**Kick-off: robot vacuum and mop**

We make small household appliances under our own label and for several retail brands. These customers want a battery-driven robot that vacuums and damp-wipes a flat unattended. One body has to serve all of them, and our lines will build 100,000 a year. It sells in the middle of the market, so cost matters, but it mustn't feel cheap.

**Getting about**
- Pass under furniture with 105 mm of free height, and turn on the spot between chair legs 400 mm apart.
- Weigh no more than 4 kg with an empty container.
- Travel at 0.3 m/s on hard floors and short carpet, and cross rug edges 3 mm high.
- Map rooms and find its way in the dark. Stop at stairs. Touch furniture with no more than 4 N.

**Cleaning**
- 3 kPa of suction at full power, and 2.5 hours of running on the quiet setting.
- Sweep dirt from the foot of a wall on one side.
- Wipe a strip at least 240 mm wide.
- Hold at least 0.3 l of dust and 0.2 l of water, and carry 0.4 kg of the two together.

**Use and care**
- The user empties, refills and clears hair from the main brush without tools. Other wear parts may need a screwdriver.
- Expect grit, hair and spilt water indoors.

**Fixed interface**
Our charging dock stays. Its two sprung contacts stand 90 mm apart, 61 mm behind the robot's front edge, and work between 7 and 9 mm above the floor. It supplies 24 V.

**Standards:** IEC 60335-2-2 for the appliance and IEC 62133 for the battery.

We have a toolroom, plastics and press shops, board assembly, painting and final assembly. Regular suppliers cover castings, machined and sintered parts, springs, rubber, textiles, packaging, motors, cells and electronics.

The designer's answer:

**What the floor asks of the drive**

I take 3.2 kg for the robot and 0.4 kg for its load. With drag at a fifth of the weight, for carpet, bristles and wet cloth, it needs 3.6 × 9.81 × 0.2 = 7 N of push at 0.3 m/s. The other cases are a rug edge, a wheel hanging over a step, and a knock against furniture.

**Darkness decides the height**

A camera would let the body end at its 76 mm top, but it sees nothing in a dark room. A laser scanner needs a clear view all round, so it stands in a turret with a 10 mm sight gap. The total height is 94.5 mm. The bumper ends below the turret and can't feel a low shelf, so the cap's front post and two spigoted rear posts must take that knock.

**Turning between chair legs**

A single steered drive wheel needs two motors as well, and a gearbox that swivels. Two driven wheels, 219 mm apart, steer by their difference in speed, and a caster carries the front. The axle lies 8 mm behind the body's centre, so the front lip sweeps a radius of 171.5 + 8 = 179.5 mm, a circle of 359 mm.

The 70 mm tyres reach to 3.4 mm under the top panel. A vertical slide above them has no room, so each gearbox is also a swing arm, 52.2 mm long. It drops 29°, or 25 mm. A spring pulling 14 N at 27.5 mm above the pivot presses the tyre down with 14 × 27.5 / 52.2 = 7.4 N. That is less than the wheel's share of the weight, so the arm stays on its upper stop on level floor. A cam on the arm's lid trips a switch when the wheel hangs.

**Gears for wheels and brushes**

Four spur stages give 60.7:1. At 85 rpm the tyre runs at 0.31 m/s and the motor at about 5,200 rpm, within its 6,000. The rated 0.2 N m at each wheel gives 2 × 0.2 / 0.035 = 11 N against the 7 N needed. The motor drivers limit the peak to 0.8 N m, which puts 0.8 / 0.0112 = 71 N on the last mesh. There the pinion is sintered steel and the wheel glass-filled nylon. The first two gears are nylon and acetal, so no plastic meshes with itself. The output shaft turns in an oil-filled bronze bush.

The side brush uses the same gears. Its axis is 103 mm from the centre line and its bristles reach 75 mm, so they pass the body's 171 mm half-width by 7 mm and touch the wall. At 0.05 N m and 130 rpm it needs 0.7 W from a 2 W motor.

The main roller turns at 1,130 rpm through 6.6:1. Its 0.05 N m is 5.9 W from a 14 W motor. One end runs in a sealed 6701 bearing and the other in a 623.

**A roller that follows the floor**

A fixed roller would dig in when the wheels sink into carpet. This one floats on two arms pivoted 72 mm ahead of it, 5 mm up and 2.5 mm down. A folded silicone boot joins its moving throat to the fixed box. The guard snaps on, and with it off the roller tilts out by hand.

**One box for dust, water and cloth**

A box lifted out through the top would need a lid in the panel, and a 276 mm wide cloth under it could not follow. So the box slides out at the rear with the mop plate clipped beneath, and one pull removes dust, water and cloth. The dust room holds 0.43 l with its filter, about 0.36 l beside it, and the tank 0.27 l. A small pump feeds four 1 mm nozzles over the cloth.

The fan stays in the body, beside the dust room, so the box can be rinsed without it. Its 51 mm impeller runs at 24,000 rpm, a rim speed of 64 m/s. With a pressure factor of 0.6, 0.6 × 1.2 × 64² gives 2.95 kPa. The joint between box and duct is slanted by 14°. Its foam closes by 1 mm over the last 4 mm of travel and isn't scrubbed all the way in.

**Energy as a counterweight**

The quiet setting draws 14.5 W, so 2.5 hours needs 36 Wh. Four 18650 cells in series hold 14.4 × 3.2 = 46 Wh, and give about 41 Wh of it before cut-off. Laid flat, two by two, they would need almost 39 mm plus walls between caster and roller pivots, where there are about 37. Standing two high they need 20.6 mm, and their weight in front helps to balance the box.

**Feeling furniture and stairs**

The bumper floats with 4 mm of travel. Two levers push it forward, each with a 3 N spring 14.4 mm from its pivot. They meet the bumper's curved inner face at a slant, which leaves an effective arm of 28 mm: 2 × 3 × 14.4 / 28 = 3.1 N, rising to about 3.5 N at full travel. Their flags break light beams. Three infrared sensors watch for edges, ahead and to each side. The front one sees an edge about 40 mm before the trailing caster reaches it, or 0.13 s at full speed.

No sensor looks backward, so the controller keeps the wheels on floor that the robot has crossed. It reverses only along the track that it has just driven forward, as far as encoders and scanner both confirm it, less 50 mm. A turn on the spot also takes one wheel backward, on a circle of 118 mm radius. Once set down by hand, the robot therefore goes 150 mm forward before it turns, and calls for help if it can't. If it then reverses to less than 150 mm from where it was set down, it goes forward again before it turns. It backs off the dock the way it came; in case someone has set it there by hand, the instructions ask for 1 m of floor without stairs in front of the dock.

**Tooling for 100,000 a year**

At this volume moulds pay for themselves. The shells are ABS with 0.55° of draft; chassis and top frame are about 2.4 mm thick at the sides and 3.4 mm at floor and deck. Slides form the vents and the bumper's windows. The box's tub is PC, as is the polished top panel. The tank lid and nozzle strip are the same PC and each welds on one flat face. Gear cases are glass-filled nylon, which holds the gear centres. Tyres are moulded over six keys on the hubs. Gaskets and cloth are die-cut. Motors, fan, scanner, pump, filter, cells, bearings and the tufted tube are bought.

**Leads, assembly and service**

The board lies across the front, over the battery, with its sockets along the edges. Leads run over the wheel housings, with loops at the arms and slack at the floating roller. The fan's plug has seven ways, so it can't be swapped with a wheel's six.

Wheel arms, roller module and box are built aside. Arms, side brush drive, roller, duct, fan and board go into the chassis from above; the side brush's gearbox is closed there, by the three screws that hold it. The box slides in, and the top frame, with the scanner already in it, closes the body with eight screws from below. Key, top panel, bumper, battery, caster, guard, side brush and mop follow. The side brush comes off with one screw.

**Check against the brief**

The changes that stairs, touch, suction, load and spilt water still need are not yet in the model that follows, and hold up its release.

- Height 105 mm: met, 94.5.
- Turning between legs 400 mm apart: met, 359 over the body; the side brush's bristles reach farther and bend.
- Mass 4 kg: met, 3.2 estimated.
- Speed 0.3 m/s: met on hard floors, 0.31 at 5,200 of the motor's 6,000 rpm; to be tested on short carpet, where drag and grip are assumed.
- Rug edge 3 mm: to be tested. The side brush's sleeves clear it at 3.4 mm and the roller guard's frame at 3.2 mm, but the studs of the guard's wiping strip hang at 1.4 mm and must ride over it as the roller floats up. A thicker edge strikes the sleeves.
- Mapping in the dark: to be tested.
- Stairs: to be tested, also in reverse, where the robot relies on its measured track. If it is pushed backward over an edge, only the drop switches notice, with a wheel already 20 mm down; an edge sensor at the rear has to be worked out.
- Touch 4 N: missed at full speed, and by the turret cap at any speed; to be tested for the bumper at lower speed. The springs give 3.5 N at full travel, which leaves little for friction. They absorb at most 3.5 × 0.004 = 0.014 J of the loaded robot's 3.6 × 0.3² / 2 = 0.16 J. So the controller slows the robot to 0.08 m/s before whatever the scanner sees, which leaves 3.6 × 0.08² / 2 = 0.012 J, and brakes the wheels at the first touch. What the scanner misses is still struck at full speed. The turret cap neither gives nor has a switch, so against a low shelf the wheels push on, with up to 2 × 0.8 / 0.035 = 46 N less the drag, or as much as the tyres can grip. The springs alone would need 0.16 / 4 = 40 mm, and the brakes can't make up for it: stopping within 4 mm takes 0.3² / (2 × 0.004) = 11 m/s², more than the tyres can grip. A longer bumper travel and a sprung turret cap with a switch have to be worked out, and take room.
- Suction 3 kPa: not shown, and to be tested. The sum gives 2.95 at the fan, before leaks and the filter's 0.45 at 8 l/s. Making up the filter's loss takes 24,000 × √(3.45 / 2.95) = 26,000 rpm, so a faster fan must be found.
- Running 2.5 h: to be tested, 2.86 by the sum. With the fan at 13,000 rpm the quiet setting would draw 18 W and, with a tenth of the charge left in the pack at cut-off, last only 46 × 0.9 / 18 = 2.3 h. So the fan runs at 10,000 rpm, which cuts its 6.4 W to 6.4 × (10 / 13)³ = 2.9 W and gives 46 × 0.9 / 14.5 = 2.86 h when new. Ageing may take an eighth of that. Whether it still picks up enough is to be tested. Full suction draws 52 W and lasts about 50 minutes.
- Wall sweeping: met on the right, 7 mm past the body.
- Wiped width 240 mm: met, 268.
- Dust 0.3 l and water 0.2 l: met, 0.36 and 0.27.
- Load 0.4 kg: carried, but with mop, dust and water aboard I estimate the centre of mass 3 mm behind the axle. The robot then leans on its cloth. This stays open: to load the caster again takes more than 3.6 × 3 / 127 = 0.085 kg of ballast over it, or parts moved forward, and neither is in the model yet; traction is to be tested.
- Care without tools: met for box, cloth and main roller.
- Grit, hair and spilt water: not shown. Water in the top's dish can run through the 0.3 mm gap round the key onto the board. A seal or drain there has to be designed, and bearings and caster tried with grit and hair.
- Dock: met. The pads are 90 mm apart, 61 mm behind the front, at 7.5 mm, and a charger on the board turns the 24 V into the battery's 16.8 V.
- IEC 60335-2-2 and IEC 62133: to be tested.
- Cost: not costed; moulds, bought parts and assembly are to be priced before release.

design.py (build123d, millimetres) builds the pieces and their assembly, and ends with product, the parts list, where each made piece names the folder of its shop programs. Its other words: bodies: what moves as one, the first standing still; joins: how the copies of a body hold; joints: a tree, each at 0 in the pose drawn; stops: copies that meet at the end of a range; couples: gears, screws, belts and cables; followers: pushed along until they touch; rolls: how it runs on the floor; springs: their two ends; cables: drawn only; order: each copy with the way it comes from, and how far; show: about six seconds of the product at work; along: threaded on before the wire is fixed; bends: pressed aside as the other moves; limbs: a latch, tab or flap that bends as part of its piece; yearly: how many are made in a year; spec: the ratings, loads, sizes and flows of such a product; turn: leaves its place by turning; drives: what moves each axis; tools: tool points with their payload. Part 1 of 4:

FILE: design.py
"""Robot vacuum and mop with a laser turret. z is up from the floor, -y is forward, +x is the robot's left."""
import math
from functools import cache

from build123d import *


# ---------------------------------------------------------------- body
WALL, DRAFT = 2.4, 0.55
BODY_R, LIP_R, FRONT_R, TUB_R, FLAT_R, LEDGE_R = 169.5, 171.5, 154, 166.7, 135, 162
FLOOR_Z, SKIRT_Z, SHELF_Z, LEDGE_Z, DECK_Z, ROOF_Z, RIM_Z, TOP_Z = 10, 19, 21.4, 68, 70, 71.2, 75.6, 76
FLOOR_TOP, SHELF_TOP, DECK_TOP = FLOOR_Z + 3.4, SHELF_Z + WALL, DECK_Z + 3.4
NOTCH_AT, NOTCH_ANGLE, NOTCH_GAP = (146, 3.5), 30, 10.5  # the slanted gap between bumper and rear skirt
PANEL_R, DISH_W, DISH_Y, DISH_Z = 157.5, 86, (-138, 3), 75
KEY_Y, KEY_W, KEY_H, KEY_PITCH, KEY_PIVOT_Z = -108, 43, 17, 22, 72
KEY_GAP, KEY_ROCK = 0.15, 2.8  # over each switch, and degrees each way
TURRET_Y, TURRET_W, COLLAR_W, COLLAR_Z, CAP_Z, HEIGHT = -40, 76, 78, 77.3, 87.3, 94.5
TRIM_W, TRIM_T, POST_FOOT_Z = 71, 0.46, 79
CAP_POSTS = [(-26.8, TURRET_Y + 26.8), (26.8, TURRET_Y + 26.8), (0, TURRET_Y - 33.7)]  # the third is one with the front post
CAP_POST_D, CAP_SPIGOT = 6.8, 1  # the rear posts stand in the deck, which takes a knock off their screws
TOWERS = [(-61, -46), (62, -34), (-149, 16.5), (149, 16.5)]
FRONT_TOWERS = [(-50.5, -138.5), (50.5, -138.5)]
REAR_TOWERS = [(-120, 104), (79.8, 116.5)]  # under the cloth
TOWER_Z, RIB_X = 60.4, (-72, -28, -10, 8, 42, 75)
VENT_ANGLE, VENT_COLUMNS, VENT_ROWS, VENT_PITCH, VENT_Z = 25, 13, 6, 5, 40
SWITCH_R, SWITCH_Z = 162, 31

# ---------------------------------------------------------------- bumper and sensors
STRIP_R, STRIP_TOP, FLANGE_R, FLANGE_Z, LIP_END = 150.5, 21.1, 158.2, 24.1, -14
BUMP_BACK, BUMP_YAW, BUMP_STOP_Y, BUMP_INSIDE = 4, 0.7, -21, (164.8, 166.7)
STRIP_SCREW_R, STRIP_SCREW_ANGLES, STRIP_BOSS_Z = 163.3, (14.3, 40, 68, 85), 22.6
TAB_ANGLES = (-58, -28, 28, 58)
WINDOW_ANGLES, WINDOW_W, WINDOW_H, WINDOW_Z, PANE_T = (0, 65.5, -65.5), 66, 20, 48.7, 1.2
WINDOW_RECESS, WINDOW_HOLE, WINDOW_DEPTH = (0.5, 164.6), (-5, 161.5), 12  # size over the pane's, and where each begins
CLIFF_ANGLES, CLIFF_R, CLIFF_L, CLIFF_W, CLIFF_Z, CLIFF_TOP = (0, 76.3, -76.3), 150.2, 24, 7, 17.5, 32
CLIFF_RIM, CLIFF_CATCH, CLIFF_HOOK_Y, CLIFF_HOOK_ROOT = CLIFF_TOP - 2.2, CLIFF_TOP + 0.15, (-1.1, 1.1), 21.5
EYE_ANGLES, EYE_W, EYE_Z = (0, 73, -73), 18, 41  # dock receiver and wall sensors
LEVER_AT, LEVER_Z, LEVER_T, LEVER_REACH, LEVER_SPRING_X, LEVER_FLAG_X = (34, -124), 37, 6, 39, 14.4, 23
LEVER_SPRING_D, LEVER_SPRING_WIRE, LEVER_SPRING_L, GATE_AT = 6, 0.5, 12.5, (LEVER_AT[0] + LEVER_FLAG_X, -98)

# ---------------------------------------------------------------- underside
BATTERY_X, BATTERY_Y, BATTERY_TOP = (-55, 89.5), (-92, -65.5), 52.2
BATTERY_PLUG_AT = (87.8, -81.5, 46)
PLUG_PITCH, PLUG_REACH, PLUG_TAIL, PLUG_EAR = 3.3, 0.9, 7.5, 10.7  # contact blocks: the spring pins' reach, and the tails and screw behind the face
BLADE_T, BLADE_Y, BLADE_REACH = 0.8, (-1.3, 2.3), 4  # the battery's contacts
COVER_SCREWS, COVER_T, COVER_EAR_Z = [(-59.5, -76), (93.5, -76), (21.5, -96), (21.5, -61.5)], 2, 13.4
PAD_AT, PAD_W, PAD_H, PAD_T, PAD_Z, PAD_LEG = (45, -110.5), 20, 15.5, 0.46, 8, (5, 6.4)
PAD_SEAT = PAD_Z + 3  # the legs are folded down on it
CASTER_Y, CASTER_WELL_D, CASTER_ROOF, CASTER_TRAIL, CASTER_D, CASTER_W = -118.5, 48, 34, 8, 24, 21
FORK_TOP, STEM_D, STEM_Z, STEM_L, STEM_HEAD, STEM_BOSS_Z, STEM_RING = 31, 4, 26, 20, (7, 1.2), 43, (3.2, 0.8)
BULGE = [(11, FLOOR_Z), (21, 5), (36, 5), (47, FLOOR_Z)]  # (y, z) under the roller's gears

# ---------------------------------------------------------------- gears
PINION, SHIFT, PIN_D, PIN_SEAT, GEAR_BORE, PIN_FLOOR, CASE_WALL = 12, 0.3, 2, 2.03, 2.12, 1, 1.6
STAGES = [(0.5, 34), (0.5, 34), (0.6, 34), (0.7, 32)]  # module and teeth of the wheel that each 12-tooth pinion drives; 60.7 : 1 in all
CENTRES = [m * (PINION + z) / 2 for m, z in STAGES]
LAYERS = [(2.2, 4.2), (4.5, 6.7), (7, 9.8), (10.1, 14.1)]  # each wheel's place above the motor's face
PINION_TOPS, PIN_LIFTS = [6.9, 10, 14.1], [0, 0, 1.2]  # the third pin bears most, and reaches into a boss of the lid
SHAFT_FLAT, PINION_Z = 0.4, (1.9, 5.9)
CASE_SEAM, CASE_H, END_FLOAT = 9.2, 16, 0.1
WHEEL_CAN, BRUSH_CAN, ROLLER_CAN = (24.4, 31), (24.4, 18.4), (27.7, 38)  # motors of the sizes 370, 320 and 385
SMALL_FACE, LARGE_FACE = (2, 6.2, 17, 3), (2.3, 10, 16, 2.5)  # shaft, boss, and spacing and thread of the holes: of the 370 and 320, and of the 385
SHAFT_D, SHAFT_SQUARE, SHAFT_COLLAR, SHAFT_NECK, SHAFT_L = 8.2, 5.6, 3.4, 15.1, 21.6
BUSH_D, BUSH_BORE, BUSH_L, SHAFT_PEG = 11, 8.3, 10, 3.95  # the bore at its wide end

# ---------------------------------------------------------------- wheels
WHEEL_D, WHEEL_W, WHEEL_X, RIM_D, TREAD_BLOCKS, TREAD_H, RIM_KEYS = 70, 16, 109.5, 60, 18, 2.4, 6
ARM_X, ARM_Y, ARM_L, ARM_DROP, AXLE_Z = 118.3, -44, sum(CENTRES), 29, WHEEL_D / 2
AXLE_Y = ARM_Y + ARM_L
ARM_SCREWS = [(6.5, 11), (6.5, -11), (42.5, 12.8), (42.5, -12.8)]
WELL_X, WELL_Y, WELL_FRONT, HOOD_Z = (99.5, 122, 136), (-33.5, 28.5, 48.5), -60.5, 52
HOOD_SCREWS = [(120, -68), (129.5, 36), (110, 56)]
LUG_AT, LUG_Z, SPRING_X, SPRING_L, SPRING_D, SPRING_WIRE = (-7, 27.5), (5.2, CASE_SEAM), 125.5, 72, 7, 0.9  # the spring's length is from hook to hook
SPRING_Y, SPRING_NECK = ARM_Y + LUG_AT[0] - 0.2, 3.6  # the front hook in the lug's hole, and the post's width inside the rear hook
DROP_SWITCH_AT, DROP_SWITCH_H, DROP_SWITCH_EAR, DROP_BOARD_T = (131.3, ARM_Y, 51.4), 6.5, 9.8, 1.2  # over the arm's pivot
DRUM_R, CAM_LIFT, CAM_ANGLES = 15, 0.95, (18, 28, 34)  # the arm's cam: its ramp begins, its ramp ends and it ends at these drops
PRONG_X, PRONG_Y = (129.6, 137.6), -57.5  # prongs that hold the flank's leads

# ---------------------------------------------------------------- side brush
BRUSH_AT, BRUSH_R, BRUSH_ANGLE, BRUSH_BOX_Z = (-103, -95), 75, 44, 46.9
SLEEVE_ROOT, SLEEVE_R, SLEEVE_SLOPE, SLEEVE, TUFT, TUFT_GRIP = (12.5, 14), 33, 23, (6.2, 3.8), (4.4, 1.3), 7
BRUSH_DISH, DISH_BLEND = [(41, FLOOR_Z), (36, 13), (31, 13.4), (26, 16.6), (15.4, 20)], 8
HUB_Z, HUB_CAP = 5.6, (9, 2.4)
BRUSH_EARS = [(-3.5, -20.5), (41, -3), (19.5, 22.5)]

# ---------------------------------------------------------------- main roller
ROLLER_X, ROLLER_Y, ROLLER_Z, ROLLER_L, ROLLER_R, TUBE_D, TUBE_BORE = -7, 27, 20.5, 154, 20.4, 20, 16
TUFT_ROWS, TUFT_PITCH, TUFT_TWIST, TUFT_D = 3, 3.17, 1.5, 2.9  # twist in degrees a millimetre
GUARD_X, GUARD_Y, GUARD_TOP, GUARD_LOW, MOUTH_Y, BAR_PITCH = (-96, 82), (-0.5, 66.5), 9, 3.2, (8, 46), 76
LATCH_PITCH, LATCH_W, STUD_COUNT, STUD_PITCH, STUD_Y, LIP_T, LIP_Y, BLADE_H = 79.5, 27, 10, 15, 48, 1.5, (42.6, 50.6), 1.55
CHAMBER_R, THROAT_W, THROAT_TOP, THROAT_END, BEAD = 21.3, 70, 42.4, 55.6, (0.5, 1.4)
BOOT_FOLD, BOOT_Y, BOOT_NECK = 4.5, (56.6, 61.6, 66.6, 70, 71, 72.2), 0.8  # the fold's depth; its start, crest and end, both faces of the flange, the lip
BOOT_SLOPE = math.degrees(math.atan2(BOOT_FOLD, BOOT_Y[1] - BOOT_Y[0]))
PLUG_FLANGE, PLUG_LAND, PLUG_TIP = (21, 1.1), 83.3, 86.5
FLOAT_Y, FLOAT_ANGLE, FLOAT_DROP, FLOAT_ARMS, FLOAT_SADDLES, FLOAT_REST_Y, FLOAT_STOP_X = -45, 4, 2, (-40, 20), (-45, 25), -6, 53
FRONT_HOOKS, REAR_HOOKS, HOOK_Y, HOOK_W, HOOK_CATCH = (-75, 61), (-54.5, 40.5), (1.7, 63.2), 10, ROLLER_Z + 0.05
HOOK_RAMP = 0.6
DRIVE_X, DRIVE_SEAM, DRIVE_H, DRIVE_ANGLE, DRIVE_SQUARE = 83, 7.9, 10, 155, 7
DRIVE_MODULE, IDLER_TEETH, SOCKET_TEETH, DRIVE_LAYER, IDLER_HUB_Z = 0.6, 30, 28, (4.8, 7.8), 2.6
DRIVE_BEARING, DRIVE_BEARING_Z = (12, 18, 4), -0.2  # a sealed 6701
DRIVE_SCREWS, DRIVE_LID_SCREW = [(14.5, 2.5), (-2, 15)], (-30, 29.5)

# ---------------------------------------------------------------- box and mop
BAY_Y, BAY_FRONT, BAY_LEFT, BAY_PLAY, BAY_WALL, BAY_JOG, RAIL_Z, BOX_TRAVEL = 71, 68, 72.8, 0.3, 3.2, (90, 98), 66, 160
BOX_X, BOX_Y, BOX_R, BOX_Z, BOX_TOP, BOX_WALL, BOX_RIM, LID_TOP = 104, 71.4, 169.2, 7, 68.4, 2.2, 3.2, 70.6
BIN_MID, BIN_HALF, DIVIDER_Y, WING_Y = -19, 81, 122, 124.5  # the dust room leaves the left side to the fan
BIN_X, BOX_FLOOR = (BIN_MID - BIN_HALF, BIN_MID + BIN_HALF), BOX_Z + BOX_WALL
GRIP_X, GRIP_Y, GRIP_Z, GRIP_MOUTH = 15.6, 151, 48, 25.2  # the finger's niche, its lip and its mouth
LATCH_Z, LATCH_LEG, LATCH_HOOK, LATCH_TRAVEL = 40, 2.2, (159.5, 164.6, 1.6), 2.2  # the hooks' foot, face and bite
REBATE, LID_FOAM, HINGE_AT, HINGE_X, LID_OPEN, HINGE_HOLES = 1.2, (3, 2), (BOX_Y - 2.5, 68.3), 74, 270.7, (1.98, 2.2)
CATCH_Y, CATCH_Z, CATCH_ANGLE = (103, 115), 54.5, 5
INLET, OUTLET, SPOUT_WALL, WEDGE, SPOUT_R = (66, 28, 40), (26.6, 20, 39), 3, 14, 38.3  # widths and heights; the spout's slant and its distance from the fan's axis
FILTER_X, FILTER_Y, FILTER_Z, FILTER_TAPER, PREFILTER_T, FILTER_FOAM, PLEATS = (31.6, 57.6), (74.1, 120.7), (BOX_FLOOR, 66.6), 0.5, 3, 3, 16
FILLER_AT, PUMP_AT, PUMP_SIZE, PUMP_PORTS, PUMP_SCREW = (44, 141), (75, 138), (13.9, 30), 7, (88.5, 135.3)
SEAL_SIZE, CONTACT_AT = (6, 13, 5.5), (95, BOX_TOP - 3)
NOZZLE_Y, NOZZLE_PITCH, CHANNEL, CHANNEL_PITCH, DRAIN_X, NOZZLE_T = 127.5, 60, (2, 0.8), 3.5, 55, 1.3
CLIP_Y, CLIP_Z, MOP_TOP = (110, 122), 15.8, BOX_Z - 0.1
MAGNET, MOP_SENSOR_AT, MOP_SENSOR_EAR = (10, 1.5), (-120, 92, 21), 8
CLOTH_X, CLOTH_Y, CLOTH_R, CLOTH_CENTRE, CLOTH_NOTCH, CLOTH_T, CLOTH_HEM = 138, 68.5, 166, (0, 8), (16, 161, 38), 2, 4
PILE_GIVE = 0.4  # the pile is so much thicker than the room under its backing, and so presses on the floor

# ---------------------------------------------------------------- fan, lidar and board
FAN_AT, FAN_R, FAN_Z, FAN_EYE, FAN_EAR_R, FAN_EAR_ANGLES, GROMMET_Z, SLEEVE_SIZE = (105, 82), 29, 43.4, 26, 34, (0, 80, 235), 47.5, (2.4, 3.4, 6.4)
DUCT_W, DUCT_FLANGE, DUCT_Z, DUCT_L, DUCT_EAR, DUCT_EAR_Z, DUCT_FOAM = 31, 39, (19, 41), 53, (-19.5, 24), 30, (3, 2)  # the foam free and squeezed
IMPELLER_D = 51
LIDAR_Z, LIDAR_MOTOR_Y, BELT_Z, BELT_D, LIDAR_PULLEYS = 63, TURRET_Y + 45.6, 66.5, 1.5, (55, 11)
LIDAR_SCREWS = [(x, TURRET_Y + y) for x in (-33, 33) for y in (-16, 16)]
SPEAKER_AT, SPEAKER_Z = (-128, 71), 34
BOARD_Z, BOARD_T = 59.4, 1.6
BOARD = [(-72, -73), (-72, -123), (-64, -131), (66, -131), (96, -106), (96, -73)]
BOARD_SCREWS = [(-46, -87), (72, -87), (-17, -126.5), (17, -126.5)]
SOCKETS = {  # the middle of each mouth and the way it faces
    "battery": (96, -92, 0), "left flank": (86, -73, 90), "left wheel": (67.5, -73, 90), "fan": (48.5, -73, 90), "roller": (34, -73, 90),
    "lidar": (23, -73, 90), "rear": (-46, -73, 90), "right wheel": (-62, -73, 90), "side brush": (-72, -97, 180), "right flank": (-72, -112, 180),
    "right pad": (-30, -131, 270), "front": (0, -131, 270), "left pad": (30, -131, 270),
}

SMALL_PILOT, SMALL_CLEAR, SMALL_BOSS = 1.7, 2.5, 4.8  # for 2.2 mm thread-forming screws
LARGE_PILOT, LARGE_CLEAR, LARGE_BOSS = 2.3, 3.2, 6.2  # for 2.9 mm thread-forming screws
O = (0, 0)


# ================================================================ sketches and features
def polar(r, angle, at=O):
    return at[0] + r * math.cos(math.radians(angle)), at[1] + r * math.sin(math.radians(angle))


def both(*points):
    return [(side * x, y) for side in (1, -1) for x, y in points]


def outline(points, r=0):
    with BuildSketch() as sketch:
        Polygon(*points, align=None)
        if r:
            fillet(sketch.vertices(), r)
    return sketch.sketch


def rect(x0, x1, y0, y1, r=0):
    return outline([(x0, y0), (x1, y0), (x1, y1), (x0, y1)], r)


def patch(w, h, at=O, r=0):
    return rect(at[0] - w / 2, at[0] + w / 2, at[1] - h / 2, at[1] + h / 2, r)


def disc(d, *places):
    with BuildSketch() as sketch:
        with Locations(*(places or [O])):
            Circle(d / 2)
    return sketch.sketch


def oval(w, h, at=O):
    with BuildSketch() as sketch:
        with Locations(at):
            SlotOverall(w, h)
    return sketch.sketch


def hull(*circles):
    """Circles (centre, radius), given anticlockwise, and the tangents between them."""
    corners = []
    for (a, ra), (b, rb) in zip(circles, circles[1:] + circles[:1]):
        normal = math.degrees(math.atan2(b[1] - a[1], b[0] - a[0]) - math.acos((ra - rb) / math.dist(a, b)))
        corners += [polar(ra, normal, a), polar(rb, normal, b)]
    return outline(corners) + [disc(2 * r, at) for at, r in circles]


def merged(*sketches):
    with BuildSketch() as sketch:
        for one in sketches:
            add(one)
    return sketch.sketch


def rounded(shape, r, where=lambda corner: True):
    with BuildSketch() as sketch:
        add(shape)
        fillet([corner for corner in sketch.vertices() if where(corner)], r)
    return sketch.sketch


def grown(shape, by):
    with BuildSketch() as sketch:
        add(shape)
        offset(amount=by)
    return sketch.sketch


def paired(shape):
    return merged(shape, shape.mirror(Plane.YZ))


def around(shape, angles):
    return merged(*[Rot(Z=angle) * shape for angle in angles])


def prism(shape, z0, z1, draft=DRAFT, on=Plane.XY):
    """The sketch carried from z0 to z1, narrowing by the draft as it goes."""
    solids = []
    for face in shape.faces():
        solid = Solid.extrude(Pos(Z=z0) * face, (0, 0, z1 - z0))
        if draft:
            walls = [wall for wall in solid.faces() if abs(wall.normal_at().Z) < 0.5]
            solid = solid.draft(walls, Plane((0, 0, z0), z_dir=(0, 0, z1 - z0)), draft)
        solids.append(on.location * solid)
    return solids[0] if len(solids) == 1 else Part(solids)


def spun(profile, at=O):
    """The profile (radius, z) turned about an upright axis; a third number blends that corner."""
    section = Face(Wire.make_polygon([(r, 0, z) for r, z, *_ in profile]))
    for r, z, *blend in profile:
        if blend:
            section = section.fillet_2d(blend[0], section.vertices().sort_by_distance((r, 0, z))[:1])
    return Pos(*at) * Solid.revolve(section, 360, Axis.Z)


def pad(shape, z0, z1, draft=DRAFT, on=Plane.XY):
    add(prism(shape, z0, z1, draft, on))


def pocket(shape, z0, z1, draft=DRAFT, on=Plane.XY):
    add(prism(shape, z0, z1, draft, on), mode=Mode.SUBTRACT)


def cut(*tools):
    add(list(tools), mode=Mode.SUBTRACT)


def bore(d, places, mouth, end, lead=0.3, on=Plane.XY, draft=0):
    """Holes with a lead-in at the mouth, from which they narrow by the draft."""
    inside = mouth + math.copysign(lead, end - mouth)
    rim = [(d / 2 + lead, mouth), (d / 2, inside)] if lead else [(d / 2, mouth)]
    cut(*[on.location * spun([(0, mouth), *rim, (d / 2 - abs(end - inside) * math.tan(math.radians(draft)), end), (0, end)], at) for at in places])


def peg(d, places, root, tip, lead=0.3, on=Plane.XY):
    """Straight pins with a lead-in at the tip."""
    below = tip - math.copysign(lead, tip - root)
    add([on.location * spun([(0, root), (d / 2, root), (d / 2, below), (d / 2 - lead, tip), (0, tip)], at) for at in places])


def boss(places, root, tip, d=SMALL_BOSS, pilot=SMALL_PILOT, depth=None):
    """Screw bosses, d across at the tip and cored for a thread-forming screw."""
    height = abs(tip - root)
    pad(disc(d + 2 * height * math.tan(math.radians(DRAFT)), *places), root, tip)
    bore(pilot + 0.1, places, tip, tip - math.copysign(depth or min(height - 1, 9 * pilot), tip - root), draft=DRAFT)


SIDE, FRONT = Plane.YZ, Plane.XZ  # sketched in (y, z) and carried along +x; sketched in (x, z) and carried along -y


def facing(angle):
    """A plane through the body's axis that looks outward, so many degrees from the front toward the left."""
    return Plane(Rot(Z=angle) * FRONT.location)


def notch_y(x, shift=0):
    return NOTCH_AT[1] + shift + (x - NOTCH_AT[0]) * math.tan(math.radians(NOTCH_ANGLE))


def behind_notch(shift=0, jog_x=None, jog=3.1):
    """All that lies behind the slanted notches; from jog_x outward it steps back for the skirt's return wall."""
    edge = [(120, notch_y(120, shift))]
    if jog_x:
        edge += [(jog_x, notch_y(jog_x, shift)), (jog_x, notch_y(jog_x, shift + jog))]
    edge += [(200, notch_y(200, shift + (jog if jog_x else 0))), (200, 200)]
    return outline(edge + [(-x, y) for x, y in reversed(edge)])


def bumper_zone():
    return rect(-190, 190, -190, 60) - behind_notch(-NOTCH_GAP)


def turret(width):
    """A square with bulged sides and round corners."""
    bulge, shape = 130, patch(2 * width, 2 * width)
    for angle in (0, 90, 180, 270):
        shape &= disc(2 * bulge, polar(width / 2 - bulge, angle))
    return Pos(0, TURRET_Y) * rounded(shape, width / 2 - 17)


def wheel_well(grow=0, front=WELL_FRONT):
    (x0, x1, x2), (_, y1, y2) = WELL_X, WELL_Y
    shape = outline([(x0, front), (x2, front), (x2, y1), (x1, y1), (x1, y2), (x0, y2)], 3.5)
    return grown(shape, grow) if grow else shape


def hood_ears(d):
    return merged(*[hull((at, d / 2), (wall, d / 2)) for at, wall in zip(HOOD_SCREWS, [(120, -62), (129.5, 30), (110, 50)])])


def battery_cover(grow=0):
    (x0, x1), (y0, y1) = BATTERY_X, BATTERY_Y
    ears = [hull(((x, y), 3.7 + grow), ((min(max(x, x0 + 4), x1 - 4), min(max(y, y0 + 4), y1 - 4)), 3.7 + grow)) for x, y in COVER_SCREWS]
    return merged(rect(x0 - grow, x1 + grow, y0 - grow, y1 + grow), *ears)


def train(start, distances, headings):
    """Axes of a gear train, from the output back to the motor."""
    axes = [start]
    for distance, heading in zip(distances, headings):
        axes.append(polar(distance, heading, axes[-1]))
    return axes


ARM_AXES = train((ARM_L, 0), CENTRES[::-1], [180] * 4)
BRUSH_AXES = train(O, CENTRES[::-1], [30, -20, -90, -150])
DRIVE_AXES = train(O, [DRIVE_MODULE * (SOCKET_TEETH + IDLER_TEETH) / 2, DRIVE_MODULE * (IDLER_TEETH + PINION) / 2, CENTRES[1]], [DRIVE_ANGLE] * 3)
ARMS = [Plane((side * ARM_X, ARM_Y, AXLE_Z), (0, 1, 0), (side, 0, 0)).location for side in (1, -1)]
BRUSH_BOX = Plane((*BRUSH_AT, BRUSH_BOX_Z), (1, 0, 0), (0, 0, -1)).location
DRIVE_BOX = Plane((DRIVE_X, ROLLER_Y, ROLLER_Z), (0, 1, 0), (1, 0, 0)).location
SPOUT_AT = polar(SPOUT_R, 180 - WEDGE, FAN_AT)
DUCT_PLAN = Pos(*polar(DUCT_FOAM[1], -WEDGE, SPOUT_AT)) * Rot(Z=-WEDGE)  # x runs from the duct's flange to the fan
DUCT, DUCT_EYE = DUCT_PLAN * Plane.YZ.location, SPOUT_R - DUCT_FOAM[1]
DUCT_SCREW = tuple((DUCT_PLAN * Pos(*DUCT_EAR[::-1])).position)[:2]
CONTACT_SCREW = (CONTACT_AT[0], WING_Y - PLUG_REACH - PLUG_EAR)
MOP_SENSOR_SCREW = (MOP_SENSOR_AT[0] + MOP_SENSOR_EAR, MOP_SENSOR_AT[1])
NOZZLES = [(NOZZLE_PITCH * (k - 1.5), NOZZLE_Y) for k in range(4)]
LATCH_SPRING_AT = (0, (GRIP_Y + BOX_R - BOX_WALL) / 2)
BRUSH_MOUNTS = [(BRUSH_AT[0] + x, BRUSH_AT[1] - y) for x, y in BRUSH_EARS]
FAN_MOUNTS = [polar(FAN_EAR_R, angle, FAN_AT) for angle in FAN_EAR_ANGLES]
STRIP_SCREWS = both(*[polar(STRIP_SCREW_R, angle - 90) for angle in STRIP_SCREW_ANGLES])
PIVOT_SCREWS = [(x, FLOAT_Y + y) for x in FLOAT_SADDLES for y in (-8, 8)]
BATTERY_PLUG_SCREW = (BATTERY_PLUG_AT[0] + PLUG_EAR, BATTERY_PLUG_AT[1])
DROP_SCREW = (DROP_SWITCH_AT[0], DROP_SWITCH_AT[1] + DROP_SWITCH_EAR)
STUDS = [(ROLLER_X + STUD_PITCH * (k - (STUD_COUNT - 1) / 2), STUD_Y) for k in range(STUD_COUNT)]


# ================================================================ body
def underside():
    """What lies under the chassis's rim: a steep ramp to the shelf in front, a long one behind."""
    low = FLOOR_Z - 3
    ahead = spun([(FLAT_R - 6, low), (FLAT_R - 6, FLOOR_Z), (FLAT_R, FLOOR_Z, 12), (145, 17.5, 3), (145.3, SHELF_Z), (230, SHELF_Z), (230, low)])
    behind = spun([(FLAT_R, low), (FLAT_R, FLOOR_Z), (TUB_R, SKIRT_Z), (230, SKIRT_Z), (230, low)])
    return behind + (ahead - prism(behind_notch(jog_x=FRONT_R), SHELF_Z + 0.1, 0))


def brush_dish(lift=0):
    rim = BRUSH_DISH[0][0] + 4
    waves = [(r, z + lift, DISH_BLEND) for r, z in BRUSH_DISH[:-1]]
    return spun([(0, 5), (rim, 5), (rim, FLOOR_Z + lift), *waves, (15.5 + lift, BRUSH_DISH[-1][1] + lift), (15.4 + lift, SHELF_Z + lift), (0, SHELF_Z + lift)], BRUSH_AT)


def battery_well():
    (x0, x1), (y0, y1) = BATTERY_X, BATTERY_Y
    return prism(rect(x0 + 2, x1 - 2, y0 + 2, y1 - 2, 1), FLOOR_Z, BATTERY_TOP)


def gear_trough():
    section = [(y, z + 1.7) for y, z in BULGE] + [(BULGE[-1][0] + 1, FLOOR_TOP + 1), (BULGE[0][0] - 4, FLOOR_TOP + 1)]
    return prism(outline(section), GUARD_X[1], WELL_X[0] - 3.4, 0, SIDE)


def bay_plan(grow=0, front=BAY_Y):
    """On the right it narrows to the dust room's wall, and so holds the box against the duct's gasket."""
    x, right, left, y = BOX_X + BAY_PLAY + grow, BIN_X[0] - BAY_PLAY - grow, BAY_LEFT + grow, WING_Y - PLUG_REACH - grow
    return outline([(right, front), (left, front), (left, y), (x, y), (x, 200), (-x, 200), (-x, BAY_JOG[1] - grow / 4), (right, BAY_JOG[0] - grow / 4)])


def inner_walls():
    """Wheel wells, the bay's walls, the hoods over battery and caster, and the screw towers."""
    caster, (bx0, bx1), (by0, by1) = (0, CASTER_Y), BATTERY_X, BATTERY_Y
    with BuildPart() as walls:
        pad(paired(wheel_well(3.2) - wheel_well(0.3)), FLOOR_Z, AXLE_Z)
        pad(disc(2 * TUB_R - 0.6) & bay_plan(BAY_WALL, BAY_FRONT), FLOOR_Z, RAIL_Z - 0.1)
        pad(battery_cover(2.3), FLOOR_Z, FLOOR_Z + COVER_T + WALL)
        pad(disc(11.6, *COVER_SCREWS), FLOOR_Z, COVER_EAR_Z + WALL)
        pad(disc(SMALL_BOSS + 0.2, *COVER_SCREWS), FLOOR_Z, COVER_EAR_Z + 7.5)
        pad(rect(bx0 - 0.9, bx1 + 0.9, by0 - 0.9, by1 + 0.9, 3), FLOOR_Z, BATTERY_TOP + 3)
        pad(disc(CASTER_WELL_D + 2 * WALL, caster), FLOOR_Z, CASTER_ROOF + WALL)
        pad(disc(8.8, caster), CASTER_ROOF, STEM_BOSS_Z)
        pad(merged(disc(13.4, *TOWERS, *REAR_TOWERS), disc(11.6, *FRONT_TOWERS)), FLOOR_Z, TOWER_Z + 1)
    return walls.part


def module_seats():
    """Bosses, saddles and ribs that stand on the floor."""
    with BuildPart() as seats:
        boss(both(*HOOD_SCREWS), FLOOR_Z + 1, AXLE_Z, LARGE_BOSS, LARGE_PILOT, 21)
        pad(paired(merged(rect(119.2, 120.8, -66, -62), rect(128.7, 130.3, 30, 34), rect(109.2, 110.8, 50, 54))), FLOOR_Z, AXLE_Z - 2)
        boss(BRUSH_MOUNTS, FLOOR_Z + 1, BRUSH_BOX_Z - CASE_SEAM - 2)
        boss(FAN_MOUNTS, FLOOR_Z + 1, GROMMET_Z - 0.5)
        boss([DUCT_SCREW], FLOOR_Z + 1, DUCT_EAR_Z)
        cradles = [DUCT_PLAN * patch(1.6, DUCT_W + 5, (x, 0)) for x in (12, 42)]
        pad(merged(*cradles), FLOOR_Z, DUCT_Z[0] + 7)
        pocket(DUCT_PLAN * rect(5, DUCT_L, -DUCT_W / 2 - 0.15, DUCT_W / 2 + 0.15), DUCT_Z[0] + 7, DUCT_Z[0] + 0.1)
        pad(merged(*[patch(3.2, 16, (x, FLOAT_Y)) for x in FLOAT_SADDLES]), FLOOR_Z, ROLLER_Z + 2.7)
        boss(PIVOT_SCREWS, FLOOR_Z + 1, ROLLER_Z + 2.7)
        pocket(merged(*[patch(6, 5.4, (x, FLOAT_Y)) for x in FLOAT_SADDLES]), ROLLER_Z + 2.7, ROLLER_Z - 2.55)
        rest_z = ROLLER_Z - 3 - (FLOAT_REST_Y + 0.8 - FLOAT_Y) * math.sin(math.radians(FLOAT_DROP))
        pad(merged(*[patch(10, 1.6, (x, FLOAT_REST_Y)) for x in FLOAT_ARMS]), FLOOR_Z, rest_z)
        ribs = [rect(-97, 97, y - 0.9, y + 0.9) for y in (-28, -15)] + [rect(x - 0.9, x + 0.9, -65, -15) for x in RIB_X]
        pad(merged(*ribs), FLOOR_Z, FLOOR_TOP + 2.6)
        pad(merged(*[rect(x - 1.1, x + 1.1, -66, -30) for x in RIB_X]), FLOOR_Z, 40)
        boss(BOARD_SCREWS[2:], CASTER_ROOF + 1, BOARD_Z)
        pad(merged(*[patch(1.8, 8, (x, -84)) for x in (-10, 30)]), BATTERY_TOP + 1, BOARD_Z)
        pad(disc(32, SPEAKER_AT) - disc(25.6, SPEAKER_AT), FLOOR_Z, SPEAKER_Z + 4)
        bore(28.2, [SPEAKER_AT], SPEAKER_Z + 4, SPEAKER_Z)
        boss([CONTACT_SCREW], FLOOR_Z + 1, CONTACT_AT[1] - 3, depth=8)
        boss([BATTERY_PLUG_SCREW], FLOOR_Z + 1, BATTERY_PLUG_AT[2] - 3, depth=8)
        pad(Rot(Z=VENT_ANGLE) * rect(SWITCH_R - 2.8, SWITCH_R, -10, 10), FLOOR_Z, SWITCH_Z + 5)
        pocket(Rot(Z=VENT_ANGLE) * patch(6, 13.8, (SWITCH_R - 1, 0)), SWITCH_Z + 5, SWITCH_Z - 4.2)
    return seats.part


def lever_posts():
    """Posts of the bump levers, their springs and their light gates."""
    with BuildPart() as posts:
        lever_low, seat = LEVER_Z - LEVER_T / 2, (LEVER_AT[0] + LEVER_SPRING_X, LEVER_AT[1] + 2.5 + LEVER_SPRING_L)
        pad(paired(patch(1.4, 8.6, LEVER_AT) + patch(8.6, 1.4, LEVER_AT)), FLOOR_Z + 0.2, lever_low - 0.1)
        boss(both(LEVER_AT), FLOOR_Z + 0.2, lever_low + LEVER_T + 0.2, 4.5)
        boss(both(GATE_AT), FLOOR_Z + 0.2, lever_low - 2)
        pad(paired(rect(seat[0] - 5.4, seat[0] + 5.4, seat[1] - 4.3, seat[1] + 2) - rect(seat[0] - 3, seat[0] + 3, seat[1] - 5, seat[1] - 0.25)), PAD_Z + 1, LEVER_Z + 4)
        pad(paired(rect(seat[0] - 3.2, seat[0] + 3.2, seat[1] - 2.4, seat[1] + 0.5)), PAD_Z + 1, LEVER_Z - 3.1)
    return posts.part


@cache
def make_chassis():
    caster = (0, CASTER_Y)
    with BuildPart() as chassis:
        # tub, with the wall that stands behind the bumper
        pad(disc(2 * FRONT_R), FLOOR_Z, SHELF_Z, 0)
        pad(disc(2 * FRONT_R) + disc(38, BRUSH_AT) - rect(-200, 200, 12, 200), SHELF_Z, LEDGE_Z)
        rear = disc(2 * TUB_R) & behind_notch(jog_x=FRONT_R)
        pad(rear, SHELF_Z, FLOOR_Z)
        pad(rear, SHELF_Z, SHELF_TOP)
        ahead = spun([(0, FLOOR_TOP), (135.5, FLOOR_TOP), (142.9, 18.9), (143, 21.6), (145, SHELF_TOP), (151.5, SHELF_TOP), (152, LEDGE_Z + 1), (0, LEDGE_Z + 1)])
        behind = spun([(0, FLOOR_TOP), (134.2, FLOOR_TOP), (164.2, 22), (164.3, SHELF_TOP), (0, SHELF_TOP)]) & prism(behind_notch(2.8, FRONT_R - WALL), SHELF_TOP, FLOOR_Z)
        cut(ahead + behind + prism(disc(33.6, BRUSH_AT), LEDGE_Z + 1, SHELF_TOP) - brush_dish(WALL))
        pad(rear - disc(2 * (TUB_R - WALL)) - Rot(Z=VENT_ANGLE) * rect(150, 170, -14, 24), SHELF_TOP, VENT_Z - 4)
        pocket(around(patch(EYE_W + 0.6, 12, (0, -FRONT_R)), EYE_ANGLES), LEDGE_Z, EYE_Z)
        pocket(paired(rect(67, 79, -146, -126)), LEDGE_Z, LEVER_Z - LEVER_T)
        pad(around(rect(-7, 7, -LEDGE_R, 1 - FRONT_R, 1), TAB_ANGLES), SHELF_Z, SHELF_TOP, 0)

        add(inner_walls())
        add(module_seats())
        boss(BOARD_SCREWS[:2], BATTERY_TOP + 1, BOARD_Z, depth=5.5)  # cored on into the battery's hood
        boss([MOP_SENSOR_SCREW], FLOOR_Z + 1, MOP_SENSOR_AT[2], depth=6)  # cored on into the floor
        cut(underside(), brush_dish())

        # plinths of the charging pads, cored out from above
        ramp = spun([(0, PAD_Z - 1), (FLAT_R - 4, PAD_Z - 1), (FLAT_R + 0.5, FLOOR_Z + 1.3), (0, FLOOR_Z + 1.3)])
        add(prism(paired(outline([(28, -94.5), (61, -94.5), (63.5, -132.5), (26, -132.5)], 4.5)), FLOOR_Z + 1, PAD_Z + 0.5, 35) & ramp)
        pad(paired(patch(27, 22, PAD_AT, 2)), FLOOR_Z, PAD_Z, 3)
        pocket(paired(patch(25, 20, PAD_AT, 2)), FLOOR_TOP, PAD_SEAT, 5)
        legs = [(x, y + side * (PAD_H - PAD_T) / 2) for x, y in both(PAD_AT) for side in (1, -1)]
        pocket(merged(*[patch(PAD_LEG[0] + 0.3, 1.1, at) for at in legs]), PAD_Z, FLOOR_TOP + 1, 0)

        add(lever_posts())

        # cliff sensors' pockets; the side ones stop the bumper
        pad(around(rect(-CLIFF_L / 2 - 1.8, CLIFF_L / 2 + 1.8, -CLIFF_R - 5.2, -CLIFF_R + 6.6, 2.5), CLIFF_ANGLES), SHELF_Z, CLIFF_Z)
        pad(around(rect(-CLIFF_L / 2 - 1.8, CLIFF_L / 2 + 1.8, -CLIFF_R - 5.2, -CLIFF_R + 6.6, 2.5), CLIFF_ANGLES), SHELF_Z, CLIFF_TOP)
        pad(paired(rect(146.5, 153.5, -24, BUMP_STOP_Y)), SHELF_Z + 0.5, SKIRT_Z - 0.5)
        pocket(around(patch(CLIFF_L + 0.5, CLIFF_W + 0.5, (0, -CLIFF_R), 2), CLIFF_ANGLES), CLIFF_Z - 2, CLIFF_RIM)
        pocket(around(patch(CLIFF_L + 0.2, 3.6, (0, -CLIFF_R + 0.4)), CLIFF_ANGLES), CLIFF_TOP - 3, CLIFF_TOP, 0)

        # side brush's guard cup and the bulge under the roller's gears
        add(spun([(13.7, 17.5), (15.1, 17.5), (15.6, SHELF_Z + 0.5), (13.5, SHELF_Z + 0.5)], BRUSH_AT))
        pad(Pos(*BRUSH_AT) * around(rect(11.5, 14.2, -0.5, 0.5), (105, 225, 345)), SHELF_Z + 0.3, 18.6)
        bore(15, [BRUSH_AT], SHELF_TOP, SHELF_Z)
        pad(outline([*BULGE, (BULGE[-1][0], FLOOR_Z + 1), (BULGE[0][0], FLOOR_Z + 1)]), GUARD_X[1], WELL_X[0] + 1, 0, SIDE)
        cut(gear_trough())

        # openings
        pocket(paired(wheel_well(front=WELL_Y[0] - 0.5)), 0, SKIRT_Z, 0)
        cut(*[prism(outline([(-31, 13), (-46, 21.3), (-46, 30), (-31, 30)]), side * (ARM_X - 1), side * (WELL_X[2] - 0.5), 0, SIDE) for side in (1, -1)])
        pocket(rect(GUARD_X[0] - 0.5, GUARD_X[1] + 0.8, GUARD_Y[0] - 0.8, GUARD_Y[1] + 1.3, 6.5), 0, FLOOR_TOP + 1, 0)
        pocket(around(rect(-8.5, 8.5, -STRIP_R - 2, -145.8), TAB_ANGLES), SHELF_Z, SHELF_Z + 0.6, 0)

        # the bay, with the seat of the boot's neck, the openings for duct and contacts, and the box's stops
        pocket(bay_plan(), RAIL_Z, 0)
        pocket(rect(BIN_X[0] + 0.5, BAY_LEFT, BAY_FRONT - 1, BAY_Y + 2), RAIL_Z, 55)
        pocket(patch(THROAT_W + 2 * BOOT_NECK + 0.8, 8, (ROLLER_X, BAY_Y)), 56, ROLLER_Z - BOOT_NECK - 0.1)
        pocket(rect(ROLLER_X - THROAT_W / 2 - 5, ROLLER_X + THROAT_W / 2 + 5, BOOT_Y[3] - 0.35, BAY_Y + 2), 56, ROLLER_Z - 4.5)
        pocket(rect(BIN_X[1] - 1, BAY_LEFT + BAY_WALL + 1, BAY_FRONT - 1, SPOUT_AT[1] + DUCT_FLANGE / 2), RAIL_Z, FLOOR_TOP + 0.3)
        pocket(patch(10.4, 8, (CONTACT_AT[0], WING_Y - 2)), RAIL_Z, CONTACT_AT[1] - 3)
        pad(Pos(BIN_MID, 0) * paired(rect(69, 71.4, BAY_Y - 1, BOX_Y + 0.5)), FLOOR_Z, 22, 0.5)

        # battery well, caster well and screw towers
        pocket(battery_cover(0.2), FLOOR_Z, FLOOR_Z + COVER_T, 0)
        pocket(disc(7.7, *COVER_SCREWS), FLOOR_Z, COVER_EAR_Z, 0)
        bore(SMALL_PILOT, COVER_SCREWS, COVER_EAR_Z, COVER_EAR_Z + 6)
        cut(battery_well())
        pocket(patch(10, 10.4, BATTERY_PLUG_AT[:2]), BATTERY_TOP + 3.5, BATTERY_PLUG_AT[2] - 3)
        pocket(disc(CASTER_WELL_D, caster), FLOOR_Z - 1, CASTER_ROOF)
        bore(STEM_D + 0.2, [caster], CASTER_ROOF, STEM_BOSS_Z + 0.2, 0.5)
        towers = TOWERS + FRONT_TOWERS + REAR_TOWERS
        pocket(merged(disc(9, *TOWERS, *REAR_TOWERS), disc(8, *FRONT_TOWERS)), FLOOR_Z, TOWER_Z - WALL)
        pocket(disc(10.4, *TOWERS[:2]), FLOOR_Z, FLOOR_Z + 0.8, 45)
        bore(LARGE_CLEAR, towers, TOWER_Z - WALL, TOWER_Z + 1)
        bore(LARGE_BOSS + 0.3, towers, TOWER_Z + 1, TOWER_Z)
        cut(*arm_saddles(1), *arm_saddles(-1))
    return chassis.part


def arm_saddles(side):
    """The bores in which a wheel arm swings, half in the chassis and half in the wheel housing."""
    axis = (ARM_Y, AXLE_Z)
    return [prism(disc(28.3, axis), side * (WELL_X[0] - 4), side * (WELL_X[0] + 1), 0, SIDE), prism(disc(8.3, axis), side * (WELL_X[2] - 1), side * (WELL_X[2] + 3.6), 0, SIDE)]


def skirt_plan():
    return rounded(disc(2 * BODY_R) & behind_notch(), 4, lambda corner: abs(corner.X) > 160 and corner.Y > 10)

def vents(side):
    """Staggered holes that grow toward the rear, and on the left the window of the power switch; they run along x."""
    holes = [Pos(BODY_R * math.sin(math.radians(VENT_ANGLE)), SWITCH_Z) * oval(22 * math.cos(math.radians(VENT_ANGLE)), 11)] if side > 0 else []
    for row in range(VENT_ROWS):
        for column in range(VENT_COLUMNS - row % 2):
            along = column + row % 2 / 2
            angle, r = math.radians(VENT_ANGLE) + VENT_PITCH * (along - (VENT_COLUMNS - 1) / 2) / BODY_R, min(1 + 0.1 * along, 1.7)
            holes.append(Pos(BODY_R * math.sin(angle), VENT_Z + row * VENT_PITCH * 0.87) * Face(Wire([Edge.make_ellipse(r * math.cos(angle), r)])))
    return prism(Sketch([hole.face() for hole in holes]), side * 125, side * 175, 0, SIDE)


def tub_room():
    return prism(disc(2 * FRONT_R + 1.6), SKIRT_Z, LEDGE_Z)


def box_rim(grow=0, front=BOX_Y):
    x = BOX_X + BOX_RIM + grow
    return rect(-x, BAY_LEFT + WALL + grow, front, 200) + rect(-x, x, WING_Y - grow, 200)


def box_gate():
    """The box's way through the skirt and under the deck."""
    return prism(box_rim(0.9, HINGE_AT[0] - 7), SKIRT_Z, ROOF_Z)


def front_post(root, tip, blend):
    """The outline of the turret's front post, from the rim into which it blends to its seam."""
    inside = root + math.copysign(0.8, root - tip)
    half = [(2.4, tip), (2.5, root), (5.5, root), (5.5, inside)]
    return rounded(outline(half + [(-x, z) for x, z in reversed(half)]), blend, lambda corner: abs(corner.X) < 3 and abs(corner.Y - root) < 0.1)


def make_top_frame():
    with BuildPart() as frame:
        # deck, the ledge inside the bumper, and the rear skirt with its rim
        pad(disc(2 * FRONT_R), LEDGE_Z, DECK_TOP)
        pad(disc(2 * LEDGE_R) & bumper_zone(), LEDGE_Z, LEDGE_Z + 2.2)
        crown = spun([(0, 0), (175, 0), (175, 67), (166.4, RIM_Z), (PANEL_R + 1.1, RIM_Z), (PANEL_R + 0.8, DECK_TOP), (0, DECK_TOP)])
        add(prism(skirt_plan(), SKIRT_Z, RIM_Z + 1) & crown)
        vault = spun([(0, 0), (175, 0), (175, 63.8), (165.5, 73.3), (160.8, 73.3), (160.5, DECK_Z), (0, DECK_Z)])
        cut(prism(grown(skirt_plan(), -WALL), SKIRT_Z, RIM_Z) & vault)
        cut(tub_room())
        pocket(disc(2 * FRONT_R - 2 * WALL), LEDGE_Z, DECK_Z)
        cut(box_gate())
        cut(vents(1), vents(-1))
        bevel = prism(outline([(-0.5, RIM_Z - 3), (3.5, RIM_Z + 1), (-0.5, RIM_Z + 1)]), 10, 35, 0, SIDE).moved(Pos(*NOTCH_AT) * Rot(Z=NOTCH_ANGLE))
        cut(bevel, bevel.mirror(Plane.YZ))
        pad(paired(rect(GRIP_X - 4.5, GRIP_X + 1.5, LATCH_HOOK[1] + 0.2, 167.6)), ROOF_Z + 2.2, ROOF_Z, 0)  # keepers of the box's latch
        pad(rect(ROLLER_X - THROAT_W / 2 - 0.9, ROLLER_X + THROAT_W / 2 + 0.9, BAY_FRONT, BOOT_Y[3] + 0.2), ROOF_Z, THROAT_TOP + BOOT_NECK + 0.1)  # closes the seat of the boot's neck
        pad(Pos(BIN_MID, 0) * paired(rect(36, 42, 96, DIVIDER_Y)), ROOF_Z, LID_TOP + 0.2, 70)  # skids that press the dust lid on its gasket

        # the turret's collar, with a foot for the cap's front post
        pad(turret(COLLAR_W), DECK_TOP, COLLAR_Z)
        chamfer(frame.faces().sort_by(Axis.Z)[-1].edges(), 0.8)
        pocket(turret(COLLAR_W - 5.1), COLLAR_Z, DECK_TOP)
        nose = TURRET_W / 2 - TURRET_Y
        pad(front_post(COLLAR_Z, POST_FOOT_Z, 1.6), nose - 1.4, nose, 0, FRONT)
        pocket(disc(CAP_POST_D + 0.15, *CAP_POSTS[:2]), DECK_TOP, DECK_TOP - CAP_SPIGOT, 0)
        bore(63, [(0, TURRET_Y)], DECK_Z, DECK_TOP)
        bore(SMALL_CLEAR, CAP_POSTS, DECK_Z, DECK_TOP)

        # bosses, windows for wheels and key, the key's bridge, the roller housing's upper stops and the post over the power switch
        boss(TOWERS + FRONT_TOWERS + REAR_TOWERS, DECK_Z, TOWER_Z, LARGE_BOSS, LARGE_PILOT, 9.5)
        boss(LIDAR_SCREWS, DECK_Z, LIDAR_Z, LARGE_BOSS, LARGE_PILOT, 7.5)
        pocket(paired(rect(WELL_X[0] - 3, WELL_X[1] + 1, AXLE_Y - 18, AXLE_Y + 18, 2)), DECK_Z, DECK_TOP, 0)
        pocket(oval(KEY_W + 2, KEY_H + 5, (0, KEY_Y)), DECK_Z, DECK_TOP, 0)
        pad(patch(3, KEY_H + 9, (0, KEY_Y)), ROOF_Z + 0.1, DECK_Z - 3)
        stop_z = ROLLER_Z + CHAMBER_R + 2.85 + (ROLLER_Y - FLOAT_Y) * math.sin(math.radians(FLOAT_ANGLE))
        for at in [(ROLLER_X + side * FLOAT_STOP_X, ROLLER_Y) for side in (1, -1)]:
            pad(patch(10, 1.8, at) + patch(1.8, 10, at), DECK_Z, stop_z)
        pad(Rot(Z=VENT_ANGLE) * patch(4, 2.6, (SWITCH_R - 4.4, 0)), DECK_Z, SWITCH_Z + 4.4)
        pad(merged(rect(-90, 90, 40, 41.5), rect(-90, 90, 56, 57.5), *[rect(x - 0.75, x + 0.75, 41, 57) for x in (-89, -30, 30, 89)]), DECK_Z, DECK_Z - 3)
    return frame.part


def make_top_panel():
    with BuildPart() as panel:
        add(spun([(0, DECK_TOP), (PANEL_R, DECK_TOP), (PANEL_R - 0.05, TOP_Z - 1.3), (PANEL_R - 1.6, TOP_Z), (0, TOP_Z)]))
        pocket(rect(-DISH_W / 2, DISH_W / 2, *DISH_Y, 27), TOP_Z, DISH_Z, 65)
        fillet([edge for edge in panel.edges() if edge.center().Z > DISH_Z - 0.1 and edge.bounding_box().size.Z < 0.1 and edge.length < PANEL_R], 4)
        pocket(turret(COLLAR_W + 0.4), DECK_TOP, TOP_Z, 0)
        pocket(oval(KEY_W + 0.6, KEY_H + 0.6, (0, KEY_Y)), DECK_TOP, TOP_Z, 0)
    return panel.part


def make_turret_cap():
    nose = TURRET_W / 2 - TURRET_Y
    with BuildPart() as cap:
        pad(turret(TURRET_W), CAP_Z, HEIGHT, 1)
        chamfer(cap.faces().sort_by(Axis.Z)[-1].edges(), 1.2)
        pocket(turret(TRIM_W + 0.3), HEIGHT, HEIGHT - TRIM_T, 0)
        pocket(turret(TURRET_W - 5), CAP_Z, HEIGHT - 2.6, 1)
        pad(front_post(CAP_Z, POST_FOOT_Z, 2.4), nose - 2.3, nose - 0.2, 0, FRONT)
        pad(rect(-2.1, 2.1, 1 - nose, CAP_POSTS[2][1]), HEIGHT - 2, POST_FOOT_Z)
        boss(CAP_POSTS[:2], HEIGHT - 2, DECK_TOP - CAP_SPIGOT, CAP_POST_D, depth=9)
        pocket(disc(CAP_POST_D - 3, *CAP_POSTS[:2]), HEIGHT, DECK_TOP + 10, 1)
        boss(CAP_POSTS[2:], HEIGHT - 2, DECK_TOP, 4.4, depth=10)
    return cap.part


def make_cap_trim():
    with BuildPart() as trim:
        pad(Pos(0, -TURRET_Y) * turret(TRIM_W), 0, TRIM_T, 0)
    return trim.part


def make_key():
    """One oval rocker over the start and the dock switch; its origin is the rocking axis."""
    top = DISH_Z + 0.2 - KEY_PIVOT_Z
    with BuildPart() as key:
        pad(oval(KEY_W, KEY_H), 0, top, 1)
        pad(patch(4, KEY_H + 4, r=1), 0, 1.1, 0)
        pocket(oval(KEY_W - 2.8, KEY_H - 2.8), 0, top - 1.4, 1)
        pad(patch(1.2, KEY_H - 2.4), top - 1, ROOF_Z + 0.1 - KEY_PIVOT_Z, 1)
        pad(disc(2.6, *both((KEY_PITCH / 2, 0))), top - 1, BOARD_Z + BOARD_T + 5 + KEY_GAP - KEY_PIVOT_Z, 1)
    return key.part


# ================================================================ bumper
def bumper_skin(depth=0):
    """The bumper's outer cone, or the one that lies so deep under it."""
    return spun([(0, 26), (BODY_R - depth, 26), (BODY_R - 0.45 - depth, 73), (0, 73)])


def window_face(angle, grow, start):
    return facing(angle).offset(start).location * oval(WINDOW_W + grow, WINDOW_H + grow, (0, WINDOW_Z)).face()


def window_opening(angle):
    """The pane's recess and the hole behind it; on the flanks their rear ends lean outward along x."""
    way = Vector(math.copysign(1, angle), 0, 0) if angle else Vector(0, -1, 0)
    outward, way = facing(angle).z_dir * WINDOW_DEPTH, way * WINDOW_DEPTH
    recess, hole = window_face(angle, *WINDOW_RECESS), window_face(angle, *WINDOW_HOLE)
    rooms = Solid.extrude(recess, outward) + Solid.extrude(recess, way)
    return rooms - bumper_skin(PANE_T + 0.05) + Solid.extrude(hole, outward) + Solid.extrude(hole, way)


def make_bumper():
    with BuildPart() as bumper:
        wall = spun([(167.2, STRIP_TOP), (BODY_R + 0.05, STRIP_TOP), (BODY_R, 26), (BODY_R - 0.45, 73), (167.3, RIM_Z), (BUMP_INSIDE[1], RIM_Z), (BUMP_INSIDE[0], FLANGE_Z + 2.2),
                     (FLANGE_R + 0.05, FLANGE_Z + 2.2), (FLANGE_R, FLANGE_Z), (167.1, FLANGE_Z)])
        add(wall & prism(bumper_zone(), STRIP_TOP, RIM_Z))
        lip = spun([(BODY_R + 0.2, 19.5), (LIP_R - 0.8, 19.5), (LIP_R, STRIP_TOP), (LIP_R - 0.1, 25), (LIP_R - 0.7, 25.8), (169, 25.8), (169, STRIP_TOP), (BODY_R + 0.15, STRIP_TOP)])
        add(lip & prism(rect(-190, 190, -190, LIP_END), STRIP_TOP - 2, 27))
        pocket(merged(rect(-18, 18, -160, -145, 4), disc(45, (BRUSH_AT[0], BRUSH_AT[1] - 2))), FLANGE_Z - 1, FLANGE_Z + 3, 0)
        angles = [side * angle for side in (1, -1) for angle in STRIP_SCREW_ANGLES]
        pad(around(patch(1.6, 3, (0, -STRIP_SCREW_R - 3)), angles), FLANGE_Z, STRIP_BOSS_Z + 7)
        pad(disc(SMALL_BOSS, *STRIP_SCREWS), FLANGE_Z, STRIP_BOSS_Z + 7.5)
        pad(disc(SMALL_BOSS, *STRIP_SCREWS), FLANGE_Z, STRIP_BOSS_Z)
        bore(SMALL_PILOT, STRIP_SCREWS, STRIP_BOSS_Z, STRIP_BOSS_Z + 6)
        for angle in WINDOW_ANGLES:
            cut(window_opening(angle))
    return bumper.part


def make_window():
    """Its z is the way that it looks out, counted from the body's axis."""
    with BuildPart() as pane:
        add(FRONT.location.inverse() * (bumper_skin() - bumper_skin(PANE_T)))
        add(prism(oval(WINDOW_W, WINDOW_H, (0, WINDOW_Z)), 150, 175, 0), mode=Mode.INTERSECT)
    return pane.part


def make_bumper_strip():
    side_notch = Rot(Z=CLIFF_ANGLES[1]) * rect(-19.5, 22, -159.5, -140, 4) & rect(0, 200, -200, BUMP_STOP_Y + 0.05)
    side_notch = rounded(side_notch, 3, lambda corner: corner.X > STRIP_R and corner.Y > BUMP_STOP_Y)
    front_notch = rect(-17.5, 17.5, -CLIFF_R - 5.25 - BUMP_BACK, -140, 3.5)
    with BuildPart() as strip:
        pad((disc(2 * BODY_R) - disc(2 * STRIP_R) & bumper_zone()) - paired(side_notch) - front_notch - disc(43, BRUSH_AT), SKIRT_Z, STRIP_TOP, 0)
        pad(disc(46, BRUSH_AT) - disc(43, BRUSH_AT) - disc(2 * STRIP_R + 2), SKIRT_Z, SKIRT_Z - 0.6, 0)
        pad(disc(7, *STRIP_SCREWS), STRIP_TOP, STRIP_BOSS_Z)
        pocket(disc(4.7, *STRIP_SCREWS), SKIRT_Z, STRIP_TOP, 0)
        bore(SMALL_CLEAR, STRIP_SCREWS, STRIP_TOP, STRIP_BOSS_Z, 0)
    return strip.part


def make_bump_lever():
    """The same on both sides, turned over; its origin is the middle of its hub."""
    tip_x = LEVER_AT[0] + LEVER_REACH
    tip = (LEVER_REACH, -math.sqrt((BUMP_INSIDE[0] + 0.3 - 2) ** 2 - tip_x ** 2) - LEVER_AT[1])
    with BuildPart() as lever:
        plan = merged(disc(9), rect(0, LEVER_REACH, -1, 2.5), hull(((LEVER_REACH, 0.5), 2), (tip, 2)))
        for side in (1, -1):
            pad(plan, 0, side * LEVER_T / 2)
        pad(rect(LEVER_FLAG_X - 1.5, LEVER_FLAG_X + 1.5, 2, 11.5), -0.7, 0.7, 0)
        peg(4.6, [(LEVER_SPRING_X, 0)], -2, -5, on=FRONT)
        bore(4.9, [O], -LEVER_T / 2, LEVER_T / 2)
    return lever.part


def cliff_slits():
    x, (y0, y1) = CLIFF_L / 2, CLIFF_HOOK_Y
    return prism(paired(merged(rect(x - 2, x + 1, y0 - 0.9, y0), rect(x - 2, x + 1, y1, y1 + 0.9))), CLIFF_RIM, CLIFF_HOOK_ROOT)


def make_cliff_lens():
    """A cup with two lens faces, and between them a slot for the sensor's black barrier; a leaf in each end wall hooks over its pocket."""
    top = CLIFF_RIM
    with BuildPart() as lens:
        pad(patch(CLIFF_L, CLIFF_W, r=2.2), top, CLIFF_Z + 0.4)
        pad(oval(CLIFF_L - 3, CLIFF_W - 1.2) - patch(1.6, CLIFF_W), CLIFF_Z + 0.4, CLIFF_Z, 0)
        pocket(patch(CLIFF_L - 2.4, CLIFF_W - 2.4, r=1), top, CLIFF_Z + 1.6)
        pocket(patch(1.2, CLIFF_W - 3), CLIFF_Z + 1.6, CLIFF_Z, 0)
        x = CLIFF_L / 2
        pad(paired(outline([(x - 1.05, top), (x, top), (x, CLIFF_CATCH), (x + 0.6, CLIFF_CATCH), (x + 0.6, CLIFF_CATCH + 0.4), (x - 0.4, CLIFF_CATCH + 2.1), (x - 1, CLIFF_CATCH + 2.1)])), -CLIFF_HOOK_Y[1], -CLIFF_HOOK_Y[0], 0, FRONT)
        cut(cliff_slits())
    return lens.part


def make_battery_cover():
    with BuildPart() as cover:
        pad(battery_cover(), FLOOR_Z, FLOOR_Z + COVER_T, 0)
        pad(disc(7.3, *COVER_SCREWS), FLOOR_Z + COVER_T, COVER_EAR_Z, 0)
        pocket(disc(4.6, *COVER_SCREWS), FLOOR_Z, COVER_EAR_Z - 1.5, 0)
        bore(SMALL_CLEAR, COVER_SCREWS, COVER_EAR_Z - 1.5, COVER_EAR_Z, 0)
    return cover.part
